A builder of exciter cabinets for gas turbines needs a control circuit board, for new cabinets and later as their spare. The board makes the cabinet's low-voltage supplies, measures line, bridge and output voltages, two current transformers and four shunt currents for the digital controller, and turns the controller's commands into firing pulses for two field thyristors and for twelve pulse transformers out in the cabinet. It also switches the main contactor and reports faults. A technician sets it by hand to match the old board, without instruments, then screws it in and plugs it up behind a locked door. Nothing on it is touched while live.

The cabinet builder places M3 posts, 15 mm high, in steel or nylon, wherever the board asks. Voltage leads end in 6.35 x 0.8 mm quick-connect receptacles (IEC 61210).

It is a mid-priced industrial product: a stopped turbine costs far more than the board, but cheaper competitors exist. The maker assembles electronics, winds coils and has a small metal shop. It buys castings, sheet metal, mouldings, profiles, turned parts, ceramics, bare boards and finishing.

| Item | Target or limit |
|---|---|
| Volume | 2,000 a year |
| Outline | 290 x 290 mm at most |
| Height above the board | 45 mm at most |
| Mass | 1 kg at most |
| Supply | centre-tapped 2 x 20 V AC, 50 Hz, ±10%; fault current under 50 A |
| Outputs | 5 V at 2.5 A, +15 V and -15 V at 0.15 A, within 5% |
| Voltage inputs | nine, 150 to 690 V AC, three ranges or more; under 1 mA each path |
| Insulation, 690 V side to logic | 7 mm over surfaces; 2.5 kV for a minute |
| Field thyristor gates | two isolated outputs, 0.5 A pulses |
| Heat given off | 35 W at most, into fan air up to 50 °C |
| Plugging force | 80 N on one receptacle |
| Vibration | 2 g |

---

**What the limits ask for**

Three things share this board: up to 690 V from the line, a 3 A supply, and shunt signals of millivolts. The board needs a live end, a power end and a quiet region between them. The load cases are 690 V on any input, low mains at full load, a shorted rail, and a receptacle pushed on with 80 N.

**One flat board**

I could stack the measuring circuits under a supply board. The isolated converters are 16 mm high and the reservoir capacitors 40 mm, so a stack comes to at least 16 + 1.6 + 40 = 57.6 mm, against a limit of 45 mm. One board of 260 x 267 x 1.6 mm carries everything on one face and stands 40 mm high. It is FR4 with four copper layers, so that the 24 V, 5 V and return currents can run in planes.

The voltage inputs take the upper left edge. The four current channels fill the upper right. Rectifiers, reservoirs and regulators sit at the lower right, and the firing stages and logic at the lower left.

**Keeping 690 V in its corner**

The nine inputs are upright tabs, 13 or 16.5 mm apart. At the closer pitch the faces of two 0.8 mm tabs are 12.2 mm apart, and a slot 1.6 mm wide lies between each pair.

The corner post is the awkward spot. On a board 260 mm square its centre would be 6.7 mm from the nearest tab's foot, and a steel screw head 5.5 mm across would leave only 4 mm. The board is therefore 7 mm longer at the live end, which puts the corner hole 12.6 mm from the nearest live lead. Even a steel washer 7 mm across, and a solder pad reaching 0.9 mm from the lead's centre, leave 12.6 - 3.5 - 0.9 = 8.2 mm. The other two holes in that edge lie further from live leads. The fourth upper hole sits by the low ends of the measuring strings, 16.6 mm from the resistors' live ends. Tracks at line voltage must keep 10.5 mm from all four centres when the board is routed. These holes also take all-nylon posts and screws, so the nearest earthed metal is the panel 15 mm below. The other eight take steel and earth the board's common. One of these stands in the middle of the four reservoirs, the heaviest group of parts.

**Measuring voltage**

Sensing transformers would isolate the line voltages but would not pass the DC of the bridge. Resistor strings serve both. Twelve strings form six pairs, each ending at a difference amplifier. One 500 V resistor can't take 690 V. Two in series see 345 V each, but the 2.5 kV test is harsher: it puts 2,500 / 2 = 1,250 V on each, two and a half times that rating. Both are therefore high-voltage types for 2.5 kV and 0.5 W, 4 mm thick. At 3.3 MΩ each loses 1,250² / 3.3 MΩ = 0.47 W during the test, and in service a string draws 690 V / 6.6 MΩ = 0.10 mA. The price is accuracy: they hold their value to 1%, not 0.1%, so the two legs of a pair can differ by 2%.

Trimming potentiometers could set the range, but a technician can't copy them by eye. Switches with four double-pole levers can be copied. A lever puts matched resistors into both legs, moves 1.6 mm, and is held by a detent. Seven switches cover the voltage ranges and the current transformers' burdens.

**Measuring current at the shunts' own potential**

The shunts sit at bridge potential, so an amplifier on the logic supply can't read them safely. Each of the four channels floats on its own potted converter and sends pulses back through an optocoupler. The converter bodies are 8.9 mm apart, and slots cut parts of two of the three borders between channels.

**Making the rails**

I allow 3 A on the 24 V rail. At 10% low mains the peak is 20 x 1.414 x 0.9 = 25.5 V, less about 1 V in the rectifier. Three 2,200 µF capacitors droop by at most 3 A x 10 ms / 6,600 µF = 4.5 V, which leaves about 20 V. Two would droop 6.8 V, to 17.7 V, too little for a 15 V regulator with margin. A fourth capacitor serves the negative side.

A linear 5 V regulator would burn (24 - 5) x 2.5 = 48 W, more than the whole heat allowance. A switching regulator loses about 2.5 W. The 15 V rails are small enough for a linear regulator and a pass transistor.

Two T4 A fuses split the 24 V supply. They break 150 A, three times the possible fault current. The board has no fuse ahead of the rectifier and reservoirs, so the cabinet needs a T6.3 A fuse in each supply leg. Its builder has yet to agree to these. The T4 A fuses sit in open holders, which keep the spring clips in line, with end stops 21.2 mm apart for the 20 mm fuse.

**The storage choke**

An open rod core would spread its field over the millivolt amplifiers, so the choke is a closed ferrite pot, 32 mm across. With 16 turns, a 119 mm² post and a 0.4 mm gap, its inductance is µ0 x 16² x 119 mm² / 0.4 mm = 96 µH. Ripple at 52 kHz is 0.8 A, so at the regulator's full 3 A the current peaks at 3.4 A and the post reaches µ0 x 16 x 3.4 / 0.4 mm = 0.17 T, half of what ferrite bears. The winding is 1 mm wire, whose ends serve as leads. A moulded base centres the two halves on a spigot and guards one lead.

**Firing the field thyristors**

Twelve transistor stages drive pulse transformers out at the thyristors. Two more drive transformers on the board, with pulses of 0.6 A and 40 µs at 5 kHz. A toroid would have to be threaded turn by turn. E cores let both windings go on a bought former by machine.

With 54 turns on 31.4 mm² of ferrite and 10 V at the winding, the flux is 10 x 40 µs / (54 x 31.4 mm²) = 0.24 T. The secondary uses triple-insulated wire. The primary stops 3 mm short of each flange under full-width barrier tape. From its edge to the secondary's pins the surface path is 3 mm of margin, 2.4 mm down the flange and 2.3 mm along the rail: 7.7 mm.

**Getting the heat out**

The three tab devices lose 2 to 2.6 W each. At the 60 K/W or so of a bare device, 2.6 W would mean a rise of over 150 K. One shared heat sink would need insulating washers, because the tabs are not all at one potential. Three small aluminium sinks avoid that. Each has about 39 cm² of surface, and at 20 W/m²K in fan air 2.6 W raises it by 33 K. With about 6 K/W from chip to sink, the chip reaches 50 + 33 + 16 = 99 °C in the warmest air, and it bears 125 °C. The 2 W resistors stand 3 mm off the board so that air passes under them.

**Processes at 2,000 a year**

- Board: etched, laminated, drilled, plated and routed. Slots have round ends, and two shallow nicks in the top edge mark where it breaks from its panel.
- Tabs: stamped from brass strip, 18,000 a year, with only the tip coined thinner.
- Sinks: sawn from an extruded profile, so fins and pin bosses run the full height.
- Ferrites: pressed, fired and ground on the mating faces, with no undercut along the pressing direction.
- Choke base: injection moulded in flame-retardant PBT with 30% glass, with draft and a cored spigot.
- Windings: machine wound and varnished. Tape holds the E cores together.

Resistors, capacitors, relays, switches, converters, formers, fuses and semiconductors are bought. Of the two relays, one switches the contactor and one reports faults; both drop out when power fails.

**Order of assembly**

1. Wind the coils. Glue and tape the E cores. Glue the pot core on its base.
2. Press the pins into the sinks and screw on the devices.
3. Insert the axial parts and chips, then press in the tabs. Their legs bite in the holes and hold them upright.
4. Insert the larger parts by hand, the reservoirs last. Glue the tall capacitors.
5. Wave solder with no-clean flux. Fit the logic chip, fuses and labels, then test.

**Check against the brief**

| Target | Verdict |
|---|---|
| Outline | met at 260 x 267 mm; to be checked again with all connectors drawn |
| Height | met: 40 mm at the reservoirs |
| Mass | met by estimate: 0.8 kg without the missing connectors; to be weighed with them |
| Supply and fault current | about 20 V left at low mains by the sum above; both ends of the mains range and breaking a short to be tested |
| Outputs within 5% | to be tested, warm and cold |
| Nine inputs, three ranges | inputs met: nine tabs; the ranges and their accuracy to be tested |
| Under 1 mA | met by the sum above: 0.10 mA; to be tested on the finished strings |
| 7 mm over surfaces | met in the pulse transformers (7.7 mm); copper spacing to be checked on the routed board |
| 2.5 kV | to be tested; each string resistor sees 1,250 V of its 2,500 V and 0.47 W of its 0.5 W |
| Gate pulses | to be tested; designed for 0.6 A |
| Heat | about 30 W by estimate; to be tested |
| 80 N plugging | the tab's foot presses on the board with 80 / (5 x 0.8) = 20 MPa, and FR4 bears over 300 MPa flatwise; board flex between posts to be tested |
| Vibration | to be tested |
| Volume and cost | tooling and unit cost at 2,000 a year not costed |

Some weak spots stay open:

- A steel screw put back at the live end would still leave 7 mm over the surface, but less than nylon does, so service instructions must call for nylon.
- Where the two legs of a measuring pair differ by 2%, up to 2% of the voltage common to both shows as a false reading. The cabinet builder must say what error the controller bears; if it is less, the resistors must be bought in matched pairs.
- The tabs are open, so safety rests on the cabinet's door and isolator. The isolator is still to be confirmed.
- Once the loads are off, the reservoirs empty slowly, so service waits five minutes and tests for voltage. Whether that wait is long enough has to be measured before release.
- An unloaded gate output could push the pulse core past 15 V for 40 µs and saturate it. The series resistor then limits the current; whether it and the transistor bear that current has to be worked out.
- Plugging up the board is a need still missed, except for the voltage leads. Types, pin counts and places have to be worked out for the supply, the rails, the controller, the current transformers, the shunts, the firing pulses, the contactor and the fault contact. The connectors of the shunts and field thyristor gates sit at bridge potential and need 7 mm over surfaces to the logic.

One change is not yet in the model below, and holds up its release: the connectors other than the voltage tabs.

design.py (build123d, millimetres) builds the pieces and their assembly, and ends with product, the parts list, where each made piece names the folder of its shop programs. Its other words: bodies: what moves as one, the first standing still; joins: how the copies of a body hold; joints: a tree, each at 0 in the pose drawn; holds_by: the pair that keeps a setting, or hand, or load; stops: copies that meet at the end of a range; order: each copy with the way it comes from, and how far; show: about six seconds of the product at work; stands: false if it is held, hung or bolted down; mounted: what a wall, door or bench holds; part_of: the larger machine; yearly: how many are made in a year; spec: the ratings, loads, sizes and flows of such a product; tools: tool points with their payload.

FILE: design.py
"""Power supply and feedback board of a gas turbine's thyristor exciter."""
from math import radians, tan

from build123d import *

UP = (Align.CENTER, Align.CENTER, Align.MIN)

# Board: four layers
SIDE, TALL, THICK, MASK = 260, 267, 1.6, "#22591c"  # longer at the live end, to keep its mounting holes off the inputs
MOUNT_D, MOUNT_INSET = 4, 5
NYLON_POST_H = 15  # the cabinet's insulating posts
SLOT_W = 1.6
NICK_X, NICK_W, NICK_DEPTH = (59, 201), 6, 1  # in the top edge, where the board is broken from its panel
LEAD_OUT, HOLE_PLAY = 1.4, 0.3  # clipped leads under the board
TOP = LEAD_OUT + THICK
GRID, DIP_ROW = 2.54, 7.62

# Input tab: quick-connect 6.35 x 0.8, IEC 61210, its tip bevelled on both faces
TAB_W, TAB_T, TAB_L, TAB_LEAD_IN, TAB_BEVEL = 6.35, 0.8, 8, 1, 10
TAB_FOOT_W, TAB_FOOT_H, TAB_R = 8.6, 3, 0.4
TAB_LEG_W, TAB_LEG_HOLE = 1.2, 1.4  # the legs' corners bite into their plated holes and hold the tab upright for soldering
TAB_TIP = TAB_FOOT_H + TAB_L
TAB_HOLE, TAB_HOLE_Z = 1.7, TAB_TIP - 4.5

# Range switch, four double-pole levers
SWITCH_L, SWITCH_W, SWITCH_H = 21.2, 11, 7
LEVER_W, LEVER_L, LEVER_H, LEVER_SUNK, THROW = 2.4, 3.4, 3.5, 2.5, 1.6

# Heat sink, for a TO-220 tab
SINK_W, SINK_H, WEB, FIN = 25, 30, 2, 1.4
FIN_FRONT, FIN_BACK, FIN_X = 5, 7, 5.8
SINK_FACE, SCREW_Z, SCREW_HOLE, DEVICE_TAB = 2.6, 16.2, 3.4, 1.3
SINK_PIN, SINK_PIN_KNURL, SINK_PIN_X, SINK_PIN_DEPTH, SINK_BOSS, SINK_LEAD_IN = 2, 0.08, 10, 7, 5, 0.3  # the pins are pressed to the holes' floor

# Pulse transformer on E20/10/6 cores
E_W, E_L, E_T, E_LEG, E_WINDOW, E_DEPTH = 20, 10, 5.6, 5.7, 14.4, 7.2
E_Z, TAPE = 8.5, 0.3
FORMER_TUBE, FORMER_FLANGE, FORMER_L, FORMER_WALL = 7.6, 13.8, 14, 0.8
WINDING_W = FORMER_L - 2 * FORMER_WALL
PRIMARY_OUT, SECONDARY_OUT, PULSE_WIRE, PULSE_TURNS = 9.8, 13.4, 0.3, 54
SECONDARY_WIRE, MARGIN = "triple-insulated, IEC 61558-1 annex K", 3
FORMER_PIN, FORMER_PIN_HOLE, FORMER_PIN_X, FORMER_PIN_Y, RAIL_Z, WIRE_SLOT = 0.8, 1, 3.75, 9.5, 1.2, 0.6
WIRE_X, WIRE_Y = FORMER_PIN_X - (FORMER_PIN + PULSE_WIRE) / 2, (WINDING_W + WIRE_SLOT) / 2

# Storage choke in a pot core
POT_D, POT_H, POT_BORE, POT_SLOT, POT_NOTCH = 32, 10, 5.5, 4.5, 3.5
POT_ROOM, POT_POST, POT_FLOOR, POT_GAP = 26.5, 13.5, 3, 0.4
SPOOL_H, SPOOL_TUBE, SPOOL_WALL, CHOKE_OUT, CHOKE_WIRE, CHOKE_LEAD_Y = 13.6, 15.6, 0.8, 20, 1, 18
BASE_T, GUARD_W, GUARD_Y, GUARD_H, GUARD_WALL, GUARD_SIDE, EAR, DRAFT = 2, 22, 22, 12, 1.8, 5.5, 2, 1
SPIGOT_FOOT, SPIGOT_TIP, SPIGOT_H, SPIGOT_CORE = 5.3, 5, 14, 2
SPOOL_Z = BASE_T + POT_FLOOR + SPOOL_H / 2

# Bought parts
CAN_D, CAN_H, CAN_DISC = 26, 40, 18
OUTPUT_D, OUTPUT_H, OUTPUT_DISC = 18, 36, 15
RIM = 0.5
RESISTOR_LIFT = 3  # air under the 2 W resistors
SOCKET, SOCKET_H, SOCKET_FLOOR, CHIP, CHIP_LEADS, PLCC_PITCH = 36, 8, 3.6, 29.3, 30.3, 1.27  # PLCC-84, JEDEC MS-018
CHIP_GRIP, CLIP_GRIP = 0.06, 0.3
FUSE_D, FUSE_L, FUSE_CAP, FUSE_GLASS, FUSE_Z, CLIP_T = 5.2, 20, 5, 4.6, 6, 0.4  # fuse 5 x 20, IEC 60127
CLIP_X = (FUSE_L - FUSE_CAP) / 2
# Open holder for that fuse: its base keeps both clips in line and their end stops apart
HOLDER_L, HOLDER_W, HOLDER_FLOOR, HOLDER_BRIDGE, STOPS_APART, STOP_W = 22, 6.5, 0.8, 1.6, 21.2, 3
RELAY_W, RELAY_L, RELAY_H, RELAY_BASE, RELAY_WORKS, RELAY_POST = 21.5, 28, 35, 5, 29, (6.5, 12)

# Places on the board: x, y, turn. Chips and small parts come with the board
TAB_X, TAB_Y = [5.5 + 16.5 * k for k in range(3)] + [55 + 13 * k for k in range(6)], 244
STRINGS = [(tab, x + 4.3 + 4.5 * k) for tab, x in enumerate(TAB_X) for k in range(2 if tab < 3 else 1)]
RANGE_X = [13.3 + 21.6 * k for k in range(5)]
CHANNEL_PITCH = 33.3
ARMATURE_X, FIELD_X = ([x, x + CHANNEL_PITCH] for x in (139.7, 205.7))
MODULE_PITCH = 31.3
GATE_STAGES = [(x, 22.5 + 14.2 * k, turn) for x, turn in ((81.5, 180), (104.5, 0)) for k in range(6)]
SINKS = [(161, 63, 90), (154, 27, 0), (206.5, 32.5, 0)]
PLACES = {
    "Input tab": [(x, TAB_Y, 90) for x in TAB_X],
    "String resistor": [(x, TAB_Y, 270) for _, x in STRINGS] + [(x if tab < 7 else TAB_X[tab], 225, 270) for tab, x in STRINGS],
    "Precision resistor": [(13.5, 161.7, 0), (13.5, 158.4, 0), (85.5, 165.7, 0), (85.5, 169, 0)]
                          + [(x + dx, TAB_Y, 270) for xs, pair in ((ARMATURE_X, (-2.3, 1)), (FIELD_X, (4, 7.3))) for x in xs for dx in pair],
    "Power resistor": GATE_STAGES + [(107.5, 118, 180), (129.5, 118, 180)] + [(138.9, 50.5 + 7.7 * k, 0) for k in range(3)],
    "Range switch": [(x, 206, 0) for x in RANGE_X] + [(121.5, 204, 90), (202.8, 139.5, 0)],
    "Jumper": [(x + 13.6 + GRID * k, 247 + GRID * (k // 2), 90) for x in ARMATURE_X for k in range(4)]
              + [(x - 1.7, 212.7, 0) for x in ARMATURE_X] + [(62.3, 118.5, 90)],
    "Oscillator": [(x, 204, 0) for x in ARMATURE_X] + [(x, 210, 0) for x in FIELD_X] + [(44, 158.7, 0), (48.7, 91, 0)],
    "Tantalum capacitor": [(x + 11.2, y - 11.5 * k, 90) for xs, y in ((ARMATURE_X, 205), (FIELD_X, 211)) for x in xs for k in range(2)]
                          + [(56.5, 149, 90), (65.6, 149, 90)],
    "Isolated converter": [(144 + MODULE_PITCH * k, 163.5, 0) for k in range(4)],  # pins on the DIP-24 grid
    "Axial electrolytic": [(61, 157.7, 0), (48, 106, 0)],
    "Axial tantalum": [(179, 32, 0), (179, 38.5, 0)],
    "Film capacitor": [(176.2, 86.3, 0)],
    "Reservoir capacitor": [(x, y, 90) for y in (73, 102) for x in (220, 246.5)],
    "Output capacitor": [(130.7, 30, 90)],
    "Chip socket": [(20, 84.3, 270)],
    "Bridge rectifier": [(182, 20.5, 0), (206.5, 20.5, 0)],
    "Fuse": [(179, 62.5, 0), (179, 52, 0)],
    "Fault relay": [(132, 78.8, 0)],
    "Relay base": [(231.5, 32, 0)],
    "Switching regulator": SINKS[:1], "Linear regulator": SINKS[1:2], "Pass transistor": SINKS[2:],
    "Heat sink": SINKS,
    "Coil former": [(99.5, 137, 0), (122.5, 137, 0)],
    "Choke winding": [(158.7, 107, 0)],
}
LABELS = {"Barcode label": (228, 237, 6, 38), "Serial label": (180, 2.5, 35, 4)}  # x, y, width, length
SET_LEVERS = [(switch, 1) for switch in range(5)]
# Mounting holes: corners and mid-sides
MOUNT_LINES = (MOUNT_INSET, SIDE / 2, SIDE - MOUNT_INSET)
MOUNTS = [(x, y) for x in MOUNT_LINES for y in (*MOUNT_LINES[:2], TALL - MOUNT_INSET) if not x == y == SIDE / 2] + [(66, 216), (139.5, 130), (176, 8.5), (233.25, 87.5)]
# The upper holes lie nearest the 690 V inputs, over 7 mm clear even with a steel washer: they take all-nylon M3 posts and nylon screws, so that the nearest earthed metal is the panel under the posts.
# The others take steel posts and screws, which earth the common
NYLON_MOUNTS = [(x, y) for x, y in MOUNTS if y > SIDE / 2]
BORDERS = [131, 164.6, 197, 227.7]  # between the floating channels
SLOTS = [(x - 4.8, 235, 256) for x in TAB_X[1:]] + [(113, 150, 180), (BORDERS[0], 184, 218), (BORDERS[1], 231, 256),
         (BORDERS[1], 194, 208), (BORDERS[2], 209, 256)]  # x, from y, to y
OUTLINE = [(0, TALL), (0, 0), (SIDE, 0), (SIDE, TALL)] + [
    (x + side * (NICK_W / 2 - depth), TALL - depth) for x in NICK_X[::-1] for side, depth in ((1, 0), (1, NICK_DEPTH), (-1, NICK_DEPTH), (-1, 0))]


def row(count, pitch, y=0):
    return [((k - (count - 1) / 2) * pitch, y) for k in range(count)]


def dual(count, pitch, apart):
    return row(count, pitch, -apart / 2) + row(count, pitch, apart / 2)[::-1]


# Diameter and places of each part's leads, in the order of its pins
LEADS = {
    "Input tab": (TAB_LEG_HOLE - HOLE_PLAY, row(2, 2 * GRID)),
    "String resistor": (0.7, row(2, 5 * GRID)),
    "Precision resistor": (0.6, row(2, 5 * GRID)),
    "Power resistor": (0.8, row(2, 7 * GRID)),
    "Range switch": (0.5, dual(8, GRID, DIP_ROW)),
    "Jumper": (0.7, row(2, GRID)),
    "Oscillator": (0.5, dual(2, DIP_ROW, DIP_ROW)),
    "Tantalum capacitor": (0.6, row(2, 2 * GRID)),
    "Isolated converter": (0.7, [(DIP_ROW * i, GRID * j) for i, j in ((1, -5.5), (1, 4.5), (-1, 5.5), (-1, 3.5), (-1, -4.5), (-1, -5.5))]),
    **dict.fromkeys(("Axial electrolytic", "Axial tantalum", "Film capacitor"), (0.6, row(2, 6 * GRID))),
    "Reservoir capacitor": (1.7, row(2, 10)),
    "Output capacitor": (0.8, row(2, 7.5)),
    "Chip socket": (0.5, [(GRID * i, GRID * j) for i in range(-6, 7) for j in range(-6, 7) if max(abs(i), abs(j)) > 4 and abs(i * j) < 36]),
    "Bridge rectifier": (1.3, row(4, 2 * GRID)),
    "Fuse": (1, [(x, y) for x in (-CLIP_X, CLIP_X) for y in (-2.5, 2.5)]),
    "Fault relay": (0.6, [(-DIP_ROW, -3.8), (-DIP_ROW, 3.8)] + [(x, 3.8) for x in (-GRID, GRID, DIP_ROW)]),
    "Relay base": (1, row(2, 13.2, 8.35) + [(x, y) for x in (-6.6, 6.6) for y in (2, -4.3, -8.4)]),  # miniature relay: rows 4.1, 6.3 and 6.35 apart
    "Switching regulator": (0.8, row(5, 1.7)), "Linear regulator": (0.8, row(3, GRID)), "Pass transistor": (0.8, row(3, GRID)),
    "Heat sink": (SINK_PIN, row(2, 2 * SINK_PIN_X, SINK_FACE + WEB / 2)),
    "Coil former": (FORMER_PIN_HOLE - HOLE_PLAY, dual(2, 2 * FORMER_PIN_X, 2 * FORMER_PIN_Y)),
    "Choke winding": (CHOKE_WIRE, [(0, -CHOKE_LEAD_Y), (0, CHOKE_LEAD_Y)]),
}


def places(name, z=TOP):
    return [Location((x, y, z), (0, 0, turn)) for x, y, turn in PLACES[name]]


def leads(name, top=1):
    """Adds a part's straight leads, through the board."""
    d, pins = LEADS[name]
    with Locations(*[(x, y, -TOP) for x, y in pins]):
        Cylinder(d / 2, TOP + top, align=UP)


def wire(d, bend, *points):
    """A round wire, bent at its corners."""
    with BuildPart() as part:
        with BuildLine() as path:
            FilletPolyline(*points, radius=bend)
        with BuildSketch(Plane(path.line @ 0, z_dir=path.line % 0)):
            Circle(d / 2)
        sweep()
    return part.part


# Made pieces

def make_board():
    with BuildPart() as part:
        with BuildSketch():
            Polygon(*OUTLINE, align=None)
            with Locations(*MOUNTS):
                Circle(MOUNT_D / 2, mode=Mode.SUBTRACT)
            for x, start, end in SLOTS:
                with Locations((x, (start + end) / 2)):
                    SlotOverall(end - start, SLOT_W, rotation=90, mode=Mode.SUBTRACT)
            for name, (d, pins) in LEADS.items():
                with Locations(*places(name, 0)), Locations(*pins):
                    Circle((d + HOLE_PLAY) / 2, mode=Mode.SUBTRACT)
        extrude(amount=THICK)
    return part.part


def tab_outline():
    blade, foot = TAB_W / 2, TAB_FOOT_W / 2
    inner, outer = GRID - TAB_LEG_W / 2, GRID + TAB_LEG_W / 2
    half = [(inner, 0), (inner, -TOP), (outer, -TOP), (outer, 0), (foot, 0), (foot, TAB_FOOT_H),
            (blade, TAB_FOOT_H), (blade, TAB_TIP - TAB_LEAD_IN), (blade - TAB_LEAD_IN, TAB_TIP)]
    return [(x, z, TAB_R if z < 0 or z > TAB_FOOT_H or abs(x) == foot else 0) for x, z in half + [(-x, z) for x, z in half[::-1]]]


def make_input_tab():
    with BuildPart() as part:
        with BuildSketch(Plane.XZ) as blank:
            Polygon(*[(x, z) for x, z, _ in tab_outline()], align=None)
            fillet([blank.vertices().sort_by_distance((x, z, 0))[0] for x, z, r in tab_outline() if r], TAB_R)
            with Locations((0, TAB_HOLE_Z)):
                Circle(TAB_HOLE / 2, mode=Mode.SUBTRACT)
        extrude(amount=TAB_T / 2, both=True)
        with BuildSketch(Plane.YZ):
            face, bevel = TAB_T / 2, TAB_LEAD_IN * tan(radians(TAB_BEVEL))
            Polygon((face, TAB_TIP - TAB_LEAD_IN), (face, TAB_TIP), (face - bevel, TAB_TIP), align=None)
            mirror(about=Plane.YZ)
        extrude(amount=TAB_W / 2, both=True, mode=Mode.SUBTRACT)
    return part.part


def sink_section():
    with BuildSketch() as section:
        with Locations((0, SINK_FACE + WEB / 2)):
            Rectangle(SINK_W, WEB)
        with Locations(*row(2, SINK_W - FIN, SINK_FACE - FIN_FRONT)):
            RectangleRounded(FIN, FIN_FRONT + WEB + FIN_BACK, 0.6, align=(Align.CENTER, Align.MIN))
        with Locations(*row(2, 2 * FIN_X, SINK_FACE)):
            RectangleRounded(FIN, WEB + FIN_BACK, 0.6, align=(Align.CENTER, Align.MIN))
        with Locations(*LEADS["Heat sink"][1]):
            RectangleRounded(SINK_BOSS, SINK_BOSS, 1.5)
    return section.sketch


def make_heat_sink():
    with BuildPart() as part:
        extrude(sink_section(), SINK_H)
        with Locations(Pos(0, SINK_FACE, SCREW_Z) * Rot(90, 0, 0)):
            Hole(SCREW_HOLE / 2, WEB)
        with Locations(*LEADS["Heat sink"][1]):
            Cylinder(SINK_PIN / 2, SINK_PIN_DEPTH, align=UP, mode=Mode.SUBTRACT)
            Cone(SINK_PIN / 2 + SINK_LEAD_IN, SINK_PIN / 2, SINK_LEAD_IN, align=UP, mode=Mode.SUBTRACT)
    return part.part


def make_e_core():
    with BuildPart() as part:
        with BuildSketch():
            Rectangle(E_W, E_L, align=(Align.CENTER, Align.MIN))
            with Locations(*row(2, (E_WINDOW + E_LEG) / 2)):
                RectangleRounded((E_WINDOW - E_LEG) / 2, 2 * E_DEPTH, 0.3, mode=Mode.SUBTRACT)
        extrude(amount=E_T / 2, both=True)
    return part.part


def make_core_tape():
    with BuildPart() as part:
        with BuildSketch():
            RectangleRounded(E_W + 2 * TAPE, 2 * (E_L + TAPE), TAPE)
            Rectangle(E_W, 2 * E_L, mode=Mode.SUBTRACT)
        extrude(amount=E_T / 2, both=True)
    return part.part


def make_layer(inside, outside, width, end=0):
    """A layer on the pulse transformer's former; a winding's two ends run through the slots of one flange to the pins there."""
    with BuildPart() as part:
        with BuildSketch(Plane.XZ), Locations((0, E_Z)):
            RectangleRounded(outside, outside, (outside - FORMER_TUBE) / 2 + 0.5)
            RectangleRounded(inside, inside, (inside - FORMER_TUBE) / 2 + 0.5, mode=Mode.SUBTRACT)
        extrude(amount=width / 2, both=True)
        y, z = end * WIRE_Y, E_Z - (inside + outside) / 4
        for x in (-WIRE_X, WIRE_X) if end else ():
            add(wire(PULSE_WIRE, 0.25, (x, 0, z), (x, y, z), (x, y, RAIL_Z / 2), (x, end * (FORMER_PIN_Y + 0.5), RAIL_Z / 2)))
    return part.part


def make_primary():
    return make_layer(FORMER_TUBE, PRIMARY_OUT, WINDING_W - 2 * MARGIN, end=-1)


def make_barrier_tape():
    """Tape fills the margin at each end of the primary, and covers it from flange to flange."""
    with BuildPart() as part:
        add(make_layer(FORMER_TUBE, PRIMARY_OUT + 2 * TAPE, WINDING_W))
        add(make_primary(), mode=Mode.SUBTRACT)
    return part.part


def make_secondary():
    return make_layer(PRIMARY_OUT + 2 * TAPE, SECONDARY_OUT, WINDING_W, end=1)


def make_pot_core():
    with BuildPart() as part:
        with BuildSketch(Plane.XZ):
            post = POT_H - POT_GAP / 2
            Polygon((POT_BORE / 2, 0), (POT_D / 2 - 0.5, 0), (POT_D / 2, 0.5), (POT_D / 2, POT_H), (POT_ROOM / 2, POT_H), (POT_ROOM / 2, POT_FLOOR),
                    (POT_POST / 2, POT_FLOOR), (POT_POST / 2, post), (POT_BORE / 2, post), align=None)
        revolve(axis=Axis.Z)
        with BuildSketch(), Locations((0, POT_D / 2), (0, -POT_D / 2)):
            RectangleRounded(POT_SLOT, 2 * POT_NOTCH + 2, 2)
        extrude(amount=POT_H, mode=Mode.SUBTRACT)
    return part.part


def make_choke_winding():
    half = SPOOL_H / 2 - SPOOL_WALL
    with BuildPart() as part:
        with BuildSketch(Plane.XY.offset(SPOOL_Z)):
            Circle(CHOKE_OUT / 2)
            Circle(SPOOL_TUBE / 2, mode=Mode.SUBTRACT)
        extrude(amount=half, both=True)
        for _, y in LEADS["Choke winding"][1]:
            z = SPOOL_Z - half + CHOKE_WIRE
            add(wire(CHOKE_WIRE, 1.5, (0, y / 2, z), (0, y, z), (0, y, -TOP)))
    return part.part


def make_choke_base():
    ears = row(2, GUARD_W - 2 * EAR, GUARD_Y - EAR)
    with BuildPart() as part:
        with BuildSketch():
            Circle(POT_D / 2 - 1)
            SlotOverall(2 * CHOKE_LEAD_Y + 5, 5, rotation=90)
            RectangleRounded(GUARD_W, GUARD_Y, EAR, align=(Align.CENTER, Align.MIN))
        extrude(amount=BASE_T)
        # a guard round the upper lead, with a cored ear at each corner
        with BuildSketch(Plane.XY.offset(BASE_T)):
            with Locations((0, GUARD_Y - GUARD_WALL / 2)):
                Rectangle(GUARD_W - 2 * EAR, GUARD_WALL)
            with Locations(*row(2, GUARD_W - GUARD_WALL, GUARD_Y - EAR - GUARD_SIDE / 2)):
                Rectangle(GUARD_WALL, GUARD_SIDE)
            with Locations(*ears):
                Circle(EAR)
        extrude(amount=GUARD_H - BASE_T, taper=DRAFT)
        with Locations((0, 0, BASE_T)), Locations(*ears):
            Cone(0.7, 0.9, GUARD_H - BASE_T, align=UP, mode=Mode.SUBTRACT)
        # a hollow spigot centres both halves of the core, which are glued on it
        with Locations((0, 0, BASE_T)):
            Cone(SPIGOT_FOOT / 2, SPIGOT_TIP / 2, SPIGOT_H, align=UP)
        Cone(SPIGOT_CORE / 2, SPIGOT_CORE / 2 + 0.2, BASE_T + SPIGOT_H, align=UP, mode=Mode.SUBTRACT)
        with Locations(*LEADS["Choke winding"][1]):
            Hole((CHOKE_WIRE + HOLE_PLAY) / 2)
    return part.part



def make_axial(name, length, d, lift=0):
    """A lifted one stands on a flat that is swaged into each lead."""
    lead, ((left, _), (right, _)) = LEADS[name]
    z = lift + d / 2
    with BuildPart() as part:
        with Locations((0, 0, z)):
            Cylinder(d / 2, length, rotation=(0, 90, 0))
        fillet(part.edges().filter_by(GeomType.CIRCLE), min(d / 3, 1))
        add(wire(lead, 1, (left, 0, -TOP), (left, 0, z), (right, 0, z), (right, 0, -TOP)))
        if lift:
            with Locations(*LEADS[name][1]):
                Box(lead / 2, 2 * lead, 1.5, align=UP)
    return part.part


def make_block(name, length, width, height, radius):
    with BuildPart() as part:
        Box(length, width, height, align=UP)
        fillet(part.edges().filter_by_position(Axis.Z, 1, height), radius)
        leads(name)
    return part.part


def make_range_switch():
    with BuildPart() as part:
        add(make_block("Range switch", SWITCH_L, SWITCH_W, SWITCH_H, 0.4))
        with Locations((0, 0, SWITCH_H - LEVER_SUNK)), Locations(*row(4, 2 * GRID)):
            Box(LEVER_W + 0.2, LEVER_L + THROW, LEVER_SUNK, align=UP, mode=Mode.SUBTRACT)
    return part.part


def make_lever():
    with BuildPart() as part:
        Box(LEVER_W, LEVER_L, LEVER_H, align=UP)
        chamfer(part.edges().filter_by(Axis.X).group_by(Axis.Z)[-1], 0.6)
    return part.part


def make_oscillator():
    with BuildPart() as part:
        with BuildSketch():
            RectangleRounded(12.8, 12.8, 2)
        extrude(amount=0.8)
        with BuildSketch():
            RectangleRounded(11, 11, 1.5)
        extrude(amount=5.2)
        fillet(part.edges().group_by(Axis.Z)[-1], 0.8)
        leads("Oscillator")
    return part.part


def make_can(name, d, height, disc):
    """An electrolytic in its sleeve, which is rolled over the end disc."""
    with BuildPart() as part:
        Cylinder(d / 2, height, align=UP)
        fillet(part.edges().filter_by(GeomType.CIRCLE), 1.2)
        with Locations((0, 0, 4.5)):
            Torus(d / 2 + 0.7, 1.3, mode=Mode.SUBTRACT)
        with Locations((0, 0, height)):
            Hole(disc / 2, 2 * RIM)
        leads(name)
    return part.part


def make_disc(d):
    with BuildPart() as part:
        Cylinder(d / 2, RIM, align=UP)
    return part.part


def make_chip_socket():
    with BuildPart() as part:
        Box(SOCKET, SOCKET, SOCKET_H, align=UP)
        chamfer(part.edges().filter_by(Axis.Z).sort_by_distance((-SOCKET, SOCKET, 0))[0], 2)
        with BuildSketch(Plane.XY.offset(SOCKET_FLOOR)):
            Rectangle(CHIP_LEADS - CHIP_GRIP, CHIP_LEADS - CHIP_GRIP)
        with BuildSketch(Plane.XY.offset(SOCKET_H - 1.5)), PolarLocations(CHIP_LEADS / 2 + 1.3, 4), GridLocations(0, PLCC_PITCH, 1, 21):
            Rectangle(1.6, 0.6)
        extrude(amount=SOCKET_H, mode=Mode.SUBTRACT)
        leads("Chip socket")
    return part.part


def make_logic_chip():
    with BuildPart() as part:
        Box(CHIP, CHIP, 4.4, align=UP)
        chamfer(part.edges().filter_by(Axis.Z).sort_by_distance((-CHIP, CHIP, 0))[0], 1.1)
        chamfer(part.edges().group_by(Axis.Z)[-1], 0.5)
        with BuildSketch(), PolarLocations(CHIP / 2, 4), GridLocations(0, PLCC_PITCH, 1, 21):
            Rectangle(CHIP_LEADS - CHIP, 0.7)
        extrude(amount=3)
    return part.part


def make_bridge_rectifier():
    with BuildPart() as part:
        Box(23.5, 7, 19.5, align=UP)
        chamfer(part.edges().filter_by(Axis.Y).group_by(Axis.Z)[-1], 2.5)
        with Locations(Pos(0, 0, 12) * Rot(90, 0, 0)):
            Hole(2)
        leads("Bridge rectifier")
    return part.part


def make_to220(name):
    with BuildPart() as part:
        with Locations((0, SINK_FACE, 3.5)):
            Box(10, DEVICE_TAB, 15.5, align=(Align.CENTER, Align.MAX, Align.MIN))
            Box(10, 4.5, 9, align=(Align.CENTER, Align.MAX, Align.MIN))
        with Locations(Pos(0, 0, SCREW_Z) * Rot(90, 0, 0)):
            Hole(1.8)
        leads(name, 4)
    return part.part


def make_rod(d, length):
    with BuildPart() as part:
        Cylinder(d / 2, length, align=UP)
    return part.part


def make_screw():
    with BuildPart() as part:
        Cylinder(2.8, 2.4, align=UP)
        fillet(part.edges().group_by(Axis.Z)[-1], 1.3)
        with Locations((0, 0, 1.2)), PolarLocations(0, 2, angular_range=180):
            Box(3, 0.7, 2, align=UP, mode=Mode.SUBTRACT)
        Cylinder(1.5, 8, align=(Align.CENTER, Align.CENTER, Align.MAX))
    return part.part


def make_nut():
    with BuildPart() as part:
        with BuildSketch():
            RegularPolygon(2.75, 6, major_radius=False)
        extrude(amount=2.7)
        Cylinder(2.6, 4, align=UP)
        Hole(1.5)
    return part.part


def make_fuse_cap():
    with BuildPart() as part:
        Cylinder(FUSE_D / 2, FUSE_CAP)
        with Locations((0, 0, -FUSE_CAP / 2)):
            Cylinder(FUSE_GLASS / 2, FUSE_CAP - RIM, align=UP, mode=Mode.SUBTRACT)
    return part.part


def make_fuse_holder():
    _, pins = LEADS["Fuse"]
    foot, floor = pins[1][1], HOLDER_FLOOR + CLIP_T / 2
    with BuildPart() as part:
        with BuildSketch(Plane.YZ.offset(CLIP_X)):
            with BuildLine():
                jaw = CenterArc((0, FUSE_Z), (FUSE_D + CLIP_T - CLIP_GRIP) / 2, -40, 80)
                Polyline((0, floor), (foot + 0.4, floor), jaw @ 0)
                Line(jaw @ 1, (3, FUSE_Z + 3.2))
                offset(amount=CLIP_T / 2)
            make_face()
            mirror(about=Plane.YZ)
        extrude(amount=FUSE_CAP / 2, both=True)
        with Locations((STOPS_APART / 2, 0, HOLDER_FLOOR)):
            Box(STOPS_APART / 2 - CLIP_X, STOP_W, CLIP_T, align=(Align.MAX, Align.CENTER, Align.MIN))
            Box(CLIP_T, STOP_W, FUSE_Z - HOLDER_FLOOR, align=(Align.MIN, Align.CENTER, Align.MIN))
        mirror(about=Plane.YZ)
        Box(HOLDER_L, HOLDER_W, HOLDER_FLOOR, align=UP)
        Box(2 * CLIP_X - FUSE_CAP, HOLDER_W, HOLDER_BRIDGE, align=UP)
        leads("Fuse", floor)
    return part.part


def make_coil_former():
    with BuildPart() as part:
        with BuildSketch(Plane.XZ), Locations((0, E_Z)):
            RectangleRounded(FORMER_TUBE, FORMER_TUBE, 0.5)
        extrude(amount=FORMER_L / 2, both=True)
        with Locations((0, (FORMER_L - FORMER_WALL) / 2, E_Z)):
            Box(FORMER_FLANGE, FORMER_WALL, FORMER_FLANGE)
        with Locations((0, FORMER_PIN_Y - 0.5, RAIL_Z)):
            Box(FORMER_FLANGE, 4.4, E_Z - E_T / 2 - RAIL_Z, align=UP)
        with Locations(*row(2, FORMER_FLANGE - 2, FORMER_PIN_Y)):
            Box(2, 2, RAIL_Z, align=UP)
        with Locations(*row(2, 2 * WIRE_X, WIRE_Y)):
            Box(WIRE_SLOT, WIRE_SLOT, E_Z - FORMER_TUBE / 2, align=UP, mode=Mode.SUBTRACT)
        mirror(about=Plane.XZ)
        with Locations((0, 0, E_Z)):
            Box(E_LEG + 0.3, FORMER_L, E_T + 0.3, mode=Mode.SUBTRACT)
        with Locations(*LEADS["Coil former"][1]):
            Cylinder(FORMER_PIN / 2, RAIL_Z + 3, align=UP, mode=Mode.SUBTRACT)
    return part.part


def make_spool():
    with BuildPart() as part:
        Cylinder(POT_ROOM / 2 - 0.3, SPOOL_H)
        Cylinder(POT_ROOM / 2, SPOOL_H - 2 * SPOOL_WALL, mode=Mode.SUBTRACT)
        Cylinder(SPOOL_TUBE / 2, SPOOL_H)
        Hole(SPOOL_TUBE / 2 - SPOOL_WALL)
    return part.part


def make_relay_cover():
    with BuildPart() as part:
        Box(RELAY_W, RELAY_L, RELAY_H - RELAY_BASE, align=UP)
        fillet(part.edges().filter_by_position(Axis.Z, 1, RELAY_H), 1.8)
        offset(amount=-0.8, openings=part.faces().sort_by(Axis.Z)[0])
    return part.part


def make_relay_base():
    with BuildPart() as part:
        with BuildSketch():
            RectangleRounded(RELAY_W, RELAY_L, 1.8)
        extrude(amount=RELAY_BASE)
        leads("Relay base")
    return part.part


def make_relay_yoke():
    """Yoke and armature, round the coil."""
    with BuildPart() as part:
        with Locations((0, -5.5, RELAY_BASE)):
            Box(13, 15, RELAY_WORKS - RELAY_BASE, align=UP)
        with Locations((0, -4, RELAY_BASE + 1.5)):
            Box(13, 15, RELAY_WORKS - RELAY_BASE - 3, align=UP, mode=Mode.SUBTRACT)
    return part.part


def make_relay_lead():
    """The sleeved flexible leads from the armature down to the moving contacts' posts."""
    x, y = RELAY_POST
    z = RELAY_WORKS + 0.9
    with BuildPart() as part:
        add(wire(1.8, 2, (-x + 1.5, y, RELAY_BASE), (-x + 1.5, y, z), (-x, -3, z), (x, -3, z), (x - 1.5, y, z), (x - 1.5, y, RELAY_BASE)))
    return part.part


def make_label(width, length):
    with BuildPart() as part:
        with BuildSketch():
            RectangleRounded(width, length, 1)
        extrude(amount=0.1)
    return part.part


SOLDERED = {
    "Input tab": make_input_tab,
    "String resistor": lambda: make_axial("String resistor", 9, 4),
    "Precision resistor": lambda: make_axial("Precision resistor", 8.5, 2.8),
    "Power resistor": lambda: make_axial("Power resistor", 13, 5.5, RESISTOR_LIFT),
    "Axial electrolytic": lambda: make_axial("Axial electrolytic", 11.5, 4.5),
    "Axial tantalum": lambda: make_axial("Axial tantalum", 11.5, 4.7),
    "Film capacitor": lambda: make_axial("Film capacitor", 10.5, 5),
    "Range switch": make_range_switch,
    "Jumper": lambda: make_block("Jumper", 5, 2.4, 8.5, 0.5),
    "Oscillator": make_oscillator,
    "Tantalum capacitor": lambda: make_block("Tantalum capacitor", 11, 8.4, 13, 4),
    "Isolated converter": lambda: make_block("Isolated converter", 22.4, 31, 16, 0.5),
    "Reservoir capacitor": lambda: make_can("Reservoir capacitor", CAN_D, CAN_H, CAN_DISC),
    "Output capacitor": lambda: make_can("Output capacitor", OUTPUT_D, OUTPUT_H, OUTPUT_DISC),
    "Chip socket": make_chip_socket,
    "Bridge rectifier": make_bridge_rectifier,
    "Fault relay": lambda: make_block("Fault relay", 20, 13, 11, 0.5),
    "Relay base": make_relay_base,
    "Switching regulator": lambda: make_to220("Switching regulator"),
    "Linear regulator": lambda: make_to220("Linear regulator"),
    "Pass transistor": lambda: make_to220("Pass transistor"),
    "Choke winding": make_choke_winding,
}
LEVERS = [(place * Pos(x, THROW * (0.5 if (s, k) in SET_LEVERS else -0.5), SWITCH_H - LEVER_SUNK), s, (s, k) in SET_LEVERS)
          for s, place in enumerate(places("Range switch")) for k, (x, _) in enumerate(row(4, 2 * GRID))]


def plan_view(name):
    """The shapes whose shadow a part needs on the board."""
    units = {"Heat sink": lambda: [make_heat_sink()], "Coil former": lambda: [make_coil_former(), make_core_tape()],
             "Choke winding": lambda: [make_pot_core(), make_choke_base()], "Fuse": lambda: [make_fuse_holder()]}
    return units[name]() if name in units else [] if PLACES[name][0] in SINKS else [SOLDERED[name]()]


def on(name, piece=None, offsets=(Pos(),)):
    """Copies of a piece at each place of the named part."""
    piece = piece or SOLDERED[name]()
    return [place * at * piece for place in places(name) for at in offsets]


def at_leads(name):
    return [Pos(x, y, -TOP) for x, y in LEADS[name][1]]


if __name__ == "__main__":
    lever, ends = make_lever(), [Rot(0, 0, turn) * Pos(CLIP_X, 0, 0) for turn in (0, 180)]
    assembly = Compound(children=[
        Pos(0, 0, LEAD_OUT) * make_board(),  # Board-1
        *on("Input tab"),  # Input tab
        *on("String resistor"),  # String resistor
        *on("Precision resistor"),  # Precision resistor
        *on("Power resistor"),  # Power resistor
        *on("Axial electrolytic"),  # Axial electrolytic
        *on("Axial tantalum"),  # Axial tantalum
        *on("Film capacitor"),  # Film capacitor
        *on("Range switch"),  # Range switch
        *[place * lever for place, _, _ in LEVERS],  # Switch lever
        *on("Jumper"),  # Jumper
        *on("Oscillator"),  # Oscillator
        *on("Tantalum capacitor"),  # Tantalum capacitor
        *on("Isolated converter"),  # Isolated converter
        *on("Reservoir capacitor"),  # Reservoir capacitor
        *on("Reservoir capacitor", make_disc(CAN_DISC), [Pos(0, 0, CAN_H - 2 * RIM)]),  # Reservoir end disc
        *on("Output capacitor"),  # Output capacitor
        *on("Output capacitor", make_disc(OUTPUT_DISC), [Pos(0, 0, OUTPUT_H - 2 * RIM)]),  # Output can end
        *on("Chip socket"),  # Chip socket
        *on("Chip socket", make_logic_chip(), [Pos(0, 0, SOCKET_FLOOR)]),  # Logic chip
        *on("Bridge rectifier"),  # Bridge rectifier
        *on("Fuse", make_fuse_holder()),  # Fuse holder
        *on("Fuse", make_rod(FUSE_GLASS, FUSE_L - 2 * RIM), [Pos(RIM - FUSE_L / 2, 0, FUSE_Z) * Rot(0, 90, 0)]),  # Fuse
        *on("Fuse", make_fuse_cap(), [end * Pos(0, 0, FUSE_Z) * Rot(0, 90, 0) for end in ends]),  # Fuse cap
        *on("Fault relay"),  # Fault relay
        *on("Relay base"),  # Relay base
        *on("Relay base", make_relay_yoke()),  # Relay yoke
        *on("Relay base", make_rod(14, RELAY_WORKS - RELAY_BASE - 3), [Pos(0, -4, RELAY_BASE + 1.5)]),  # Relay coil
        *on("Relay base", make_relay_lead()),  # Relay lead
        *on("Relay base", make_relay_cover(), [Pos(0, 0, RELAY_BASE)]),  # Relay cover
        *on("Switching regulator"),  # Switching regulator
        *on("Linear regulator"),  # Linear regulator
        *on("Pass transistor"),  # Pass transistor
        *on("Heat sink", make_heat_sink()),  # Heat sink
        *on("Heat sink", make_rod(SINK_PIN + SINK_PIN_KNURL, TOP + SINK_PIN_DEPTH), at_leads("Heat sink")),  # Sink pin
        *on("Heat sink", make_screw(), [Pos(0, SINK_FACE - DEVICE_TAB, SCREW_Z) * Rot(90, 0, 0)]),  # Device screw
        *on("Heat sink", make_nut(), [Pos(0, SINK_FACE + WEB, SCREW_Z) * Rot(-90, 0, 0)]),  # Device nut
        *on("Coil former", make_coil_former()),  # Coil former
        *on("Coil former", make_rod(FORMER_PIN, TOP + RAIL_Z + 3), at_leads("Coil former")),  # Former pin
        *on("Coil former", make_primary()),  # Primary
        *on("Coil former", make_barrier_tape()),  # Barrier tape
        *on("Coil former", make_secondary()),  # Secondary
        *on("Coil former", make_e_core(), [Pos(0, 0, E_Z) * Rot(0, 0, turn) for turn in (0, 180)]),  # E core
        *on("Coil former", make_core_tape(), [Pos(0, 0, E_Z)]),  # Core tape
        *on("Choke winding"),  # Choke winding
        *on("Choke winding", make_spool(), [Pos(0, 0, SPOOL_Z)]),  # Choke spool
        *on("Choke winding", make_pot_core(), [Pos(0, 0, BASE_T), Pos(0, 0, BASE_T + 2 * POT_H) * Rot(0, 180, 0)]),  # Pot core
        *on("Choke winding", make_choke_base()),  # Choke base
        Pos(*LABELS["Barcode label"][:2], TOP) * make_label(*LABELS["Barcode label"][2:]),  # Barcode label-1
        Pos(*LABELS["Serial label"][:2], TOP) * make_label(*LABELS["Serial label"][2:]),  # Serial label-1
    ])


def made(name, material, finish):
    return {name: {"folder": name.lower().replace(" ", "_"), "material": material, "finish": finish}}


def bought(what, *parts, **more):
    """A bought unit: the name, finish and grams of each of its parts."""
    return {name: {"bought": what, "finish": finish, "grams": grams, **more} for name, finish, grams in parts}


def copies(name, count=None, first=1):
    return [f"{name}-{k}" for k in range(first, first + (count or len(PLACES[name])))]


def down(*names):
    return {"put": list(names), "from": [0, 0, 1], "travel": 50}


def come(name, way, travel=25):
    return {"put": [name], "from": list(way), "travel": travel}


def wound(name):
    return {"put": [name], "in_place": "wound"}


def facing(place, way):
    """A direction of a placed part, in the product's frame."""
    return [round(v) for v in (place * Pos(way)).position - place.position]


DEVICES = ["Switching regulator-1", "Linear regulator-1", "Pass transistor-1"]
PLAIN = ["String resistor", "Precision resistor", "Power resistor", "Axial electrolytic", "Axial tantalum", "Film capacitor", "Oscillator", "Input tab",
         "Chip socket", "Tantalum capacitor", "Fault relay", "Isolated converter", "Bridge rectifier"]
joins = [[copy, "Board-1", "solder"] for copy in [c for name in SOLDERED for c in copies(name)] + copies("Fuse holder", 2) + copies("Sink pin", 6) + copies("Former pin", 8)]
joins += [[copy, "Board-1", "glue"] for copy in [*[f"{name}-1" for name in LABELS], "Choke base-1", "Output capacitor-1", *copies("Reservoir capacitor")]]
joins += [["Logic chip-1", "Chip socket-1", "press"]]  # the socket's spring contacts grip the leads
joins += [[f"Fuse cap-{k}", f"Fuse holder-{(k + 1) // 2}", "clamp"] for k in range(1, 5)]
joins += [["Choke winding-1", "Choke spool-1", "glue"], ["Choke spool-1", "Pot core-1", "glue"], ["Pot core-1", "Pot core-2", "glue"], ["Pot core-1", "Choke base-1", "glue"]]
groups = [{"group": "choke", "steps": [{"put": ["Choke spool-1"]}, wound("Choke winding-1"), come("Pot core-1", (0, 0, -1)), down("Pot core-2"), come("Choke base-1", (0, 0, -1))]}]
for k in (1, 2):
    former, cores, pins = f"Coil former-{k}", copies("E core", 2, 2 * k - 1), copies("Former pin", 4, 4 * k - 3)
    layers = [f"{name}-{k}" for name in ("Primary", "Barrier tape", "Secondary")]
    joins += [[a, b, "glue"] for a, b in [*zip(layers, [former, *layers]), cores, (cores[0], former), (f"Core tape-{k}", cores[0])]]
    joins += [[layers[0 if n < 2 else 2], pin, "solder"] for n, pin in enumerate(pins)]
    groups.append({"group": f"pulse transformer {k}", "steps": [
        {"put": [former, *pins]}, *map(wound, layers), come(cores[0], (0, 1, 0)), come(cores[1], (0, -1, 0)), wound(f"Core tape-{k}")]})
for k, (device, place) in enumerate(zip(DEVICES, places("Heat sink")), 1):
    pins, front, back = copies("Sink pin", 2, 2 * k - 1), facing(place, (0, -1, 0)), facing(place, (0, 1, 0))
    joins += [[pin, f"Heat sink-{k}", "press"] for pin in pins]
    groups.append({"group": f"sink {k}", "steps": [{"put": [f"Heat sink-{k}"]}, *[come(pin, (0, 0, -1)) for pin in pins],
                                                   come(device, front), come(f"Device screw-{k}", front), come(f"Device nut-{k}", back)]})

product = {
    "name": "Turbine exciter power supply and feedback board",
    "yearly": 2000,
    "part_of": "gas turbine exciter cabinet",
    "stands": False,
    "mounted": ["Board-1"],  # on the cabinet's twelve posts, four of nylon and eight of steel
    "pieces": {
        **made("Board", "FR4", f"{MASK} plastic"),
        **made("Input tab", "brass C260", "tin"),
        **made("Heat sink", "aluminium 6063-T6", "black anodised aluminium"),
        **made("E core", "ceramic ferrite MnZn", "#35343a plastic"),
        **made("Primary", "copper winding", "copper"),
        **made("Barrier tape", "insulation winding", "#e8cf7a plastic"),
        **made("Secondary", "copper winding", "#ecd67e plastic"),
        **made("Core tape", "insulation winding", "#c9b070 plastic"),
        **made("Pot core", "ceramic ferrite MnZn", "#232126 plastic"),
        **made("Choke winding", "copper winding", "copper"),
        **made("Choke base", "PBT-GF30 V0", "#f2ece0 plastic"),
        **bought("high-voltage metal glaze resistor 3.3 Mohm 1% 0.5 W 2.5 kV AC", ("String resistor", "#7fb0d6 plastic", 0.45)),
        **bought("metal film resistor 0.1% 0.5 W 500 V", ("Precision resistor", "#232a63 plastic", 0.3)),
        **bought("flameproof metal oxide resistor 2 W, stand-off leads", ("Power resistor", "#45282b plastic", 1.5)),
        **bought("axial electrolytic capacitor 22 uF 16 V", ("Axial electrolytic", "#2fa9bd plastic", 0.7)),
        **bought("axial tantalum capacitor 10 uF 35 V", ("Axial tantalum", "#a89a72 plastic", 1.2)),
        **bought("axial film capacitor 470 nF 63 V", ("Film capacitor", "#d9c234 plastic", 0.6)),
        **bought("DIP switch, 4 x DPST with detents, 50 V 0.1 A", ("Range switch", "#e0323f plastic", 1.8), ("Switch lever", "white plastic", 0.05)),
        **bought("2-pin header with shorting link 3 A", ("Jumper", "#cc1a26 plastic", 0.3)),
        **bought("crystal oscillator 5 V, DIP-8 can", ("Oscillator", "nickel", 2)),
        **bought("dipped tantalum capacitor 47 uF 35 V", ("Tantalum capacitor", "#86202f plastic", 2)),
        **bought("potted isolated DC/DC converter 24 V to 2 x 15 V, 5 kV, 0.3 W loss", ("Isolated converter", "#17151d plastic", 16)),
        **bought("snap-in electrolytic capacitor 2200 uF 100 V", ("Reservoir capacitor", "#1668d8 plastic", 30), ("Reservoir end disc", "#0c0b10 plastic", 0.2)),
        **bought("radial electrolytic capacitor 4700 uF 16 V", ("Output capacitor", "#8d9096 plastic", 12), ("Output can end", "aluminium", 0.2)),
        **bought("PLCC-84 through-hole socket", ("Chip socket", "#2e2226 plastic", 9)),
        **bought("FPGA XC3042, PLCC-84, 5 V 0.3 W", ("Logic chip", "#34313c plastic", 7)),
        **bought("bridge rectifier KBU 8 A 400 V", ("Bridge rectifier", "#1c1a21 plastic", 8)),
        **bought("open fuse holder for 5 x 20, 10 A: two tinned phosphor bronze spring clips on an insulating V0 base",
                 ("Fuse holder", "#b9bbbd plastic", 1.1), flexible=True),  # it is the clips' jaws that flex
        **bought("glass fuse 5 x 20 T4 A 250 V, breaks 150 A", ("Fuse", "clear", 0.3), ("Fuse cap", "nickel", 0.25)),
        **bought("sealed relay, one changeover 2 A, coil 24 V 0.3 W", ("Fault relay", "#f59a14 plastic", 5)),
        **bought("relay, two changeovers 10 A 250 V, coil 24 V 0.9 W", ("Relay base", "black plastic", 6), ("Relay yoke", "zinc steel", 8),
                 ("Relay coil", "#4b6f9e plastic", 16), ("Relay lead", "white plastic", 1), ("Relay cover", "clear", 3)),
        **bought("step-down regulator LM2576-5, TO-220-5, 3 A, 2.5 W loss", ("Switching regulator", "black plastic", 2)),
        **bought("regulator 7815, TO-220, 1.5 A, 2.6 W loss", ("Linear regulator", "black plastic", 2)),
        **bought("Darlington transistor TIP127, TO-220, 5 A, 2 W loss", ("Pass transistor", "black plastic", 2)),
        **bought("knurled solder pin 2 x 10, tinned", ("Sink pin", "tin", 0.2), material="brass"),
        "Device screw": {"bought": "ISO7045 M3x8", "finish": "brass"},
        "Device nut": {"bought": "ISO10511 M3", "finish": "brass"},
        **bought("coil former E20/10/6, horizontal, 4 pins", ("Coil former", "black plastic", 1.2), ("Former pin", "tin", 0.03)),
        **bought("coil former for a 32 mm pot core", ("Choke spool", "#f2ece0 plastic", 1.2)),
        **bought("polyester label 38 x 6", ("Barcode label", "white plastic", 0.03)),
        **bought("polyester label 35 x 4", ("Serial label", "#a88d5c plastic", 0.03)),
    },
    "bodies": {"board": ["Board-1"], **{f"lever {k}": [f"Switch lever-{k}"] for k in range(1, len(LEVERS) + 1)}},
    "joins": joins,
    "joints": [{"name": f"range {k}", "type": "slide", "on": "board", "moves": f"lever {k}", "at": list(place.position), "axis": facing(place, (0, 1, 0)),
                "range": [-THROW, 0] if is_set else [0, THROW], "holds_by": [f"Switch lever-{k}", f"Range switch-{s + 1}"]}
               for k, (place, s, is_set) in enumerate(LEVERS, 1)],
    "stops": [{"joint": f"range {k}", "at": at, "between": [f"Switch lever-{k}", f"Range switch-{s + 1}"]}
              for k, (_, s, is_set) in enumerate(LEVERS, 1) for at in (0, -THROW if is_set else THROW)],
    "order": [*groups, {"put": ["Board-1"]}, *[down(*copies(name)) for name in PLAIN], down(*copies("Fuse holder", 2)), *map(down, copies("Jumper")),
              *[down(switch, *copies("Switch lever", 4, 4 * s + 1)) for s, switch in enumerate(copies("Range switch"))],
              *[down("@" + group["group"]) for group in groups],
              down("Relay base-1", "Relay yoke-1", "Relay coil-1", "Relay lead-1", "Relay cover-1"), down("Output capacitor-1", "Output can end-1"),
              *[down(f"Reservoir capacitor-{k}", f"Reservoir end disc-{k}") for k in range(1, 5)], down("Logic chip-1"),
              *[down(f"Fuse-{k}", *copies("Fuse cap", 2, 2 * k - 1)) for k in (1, 2)], down(*[f"{name}-1" for name in LABELS])],
    "show": [{"move": {f"range {4 * s + 3}": THROW for s in range(7)}, "seconds": 1.5},
             {"move": {f"range {4 * s + 4}": THROW for s in range(7)}, "seconds": 1.5}, {"light": True, "seconds": 3}],
    # 24 V is the rail made from 2 x 20 V AC; the tabs also sense up to 690 V, and the contactor circuit is 115 V
    "spec": {"size": [SIDE, TALL, TOP + CAN_H], "volts": 24, "amps": 3, "watts": 60, "watts_lost": 30, "hz": 50, "grams": 800,
             "mates": [["Input tab-1", "quick-connect tab 6.35"],
                       *[[f"{name}-{k}", gauge, [x, y, TOP + FUSE_Z], [1, 0, 0]] for k, (x, y, _) in enumerate(PLACES["Fuse"], 1)
                         for name, gauge in (("Fuse", "fuse 5x20"), ("Fuse holder", "holder 5x20"))],
                       *[["Board-1", f"all-nylon post M3 x {NYLON_POST_H} with nylon screw", [x, y, LEAD_OUT], [0, 0, -1]] for x, y in NYLON_MOUNTS]],
             "swap": {"pull": [0, 0, 1], "grip": "Board-1", "release": "four nylon screws at the live end, eight steel screws", "live": False, "tools": True}},
}
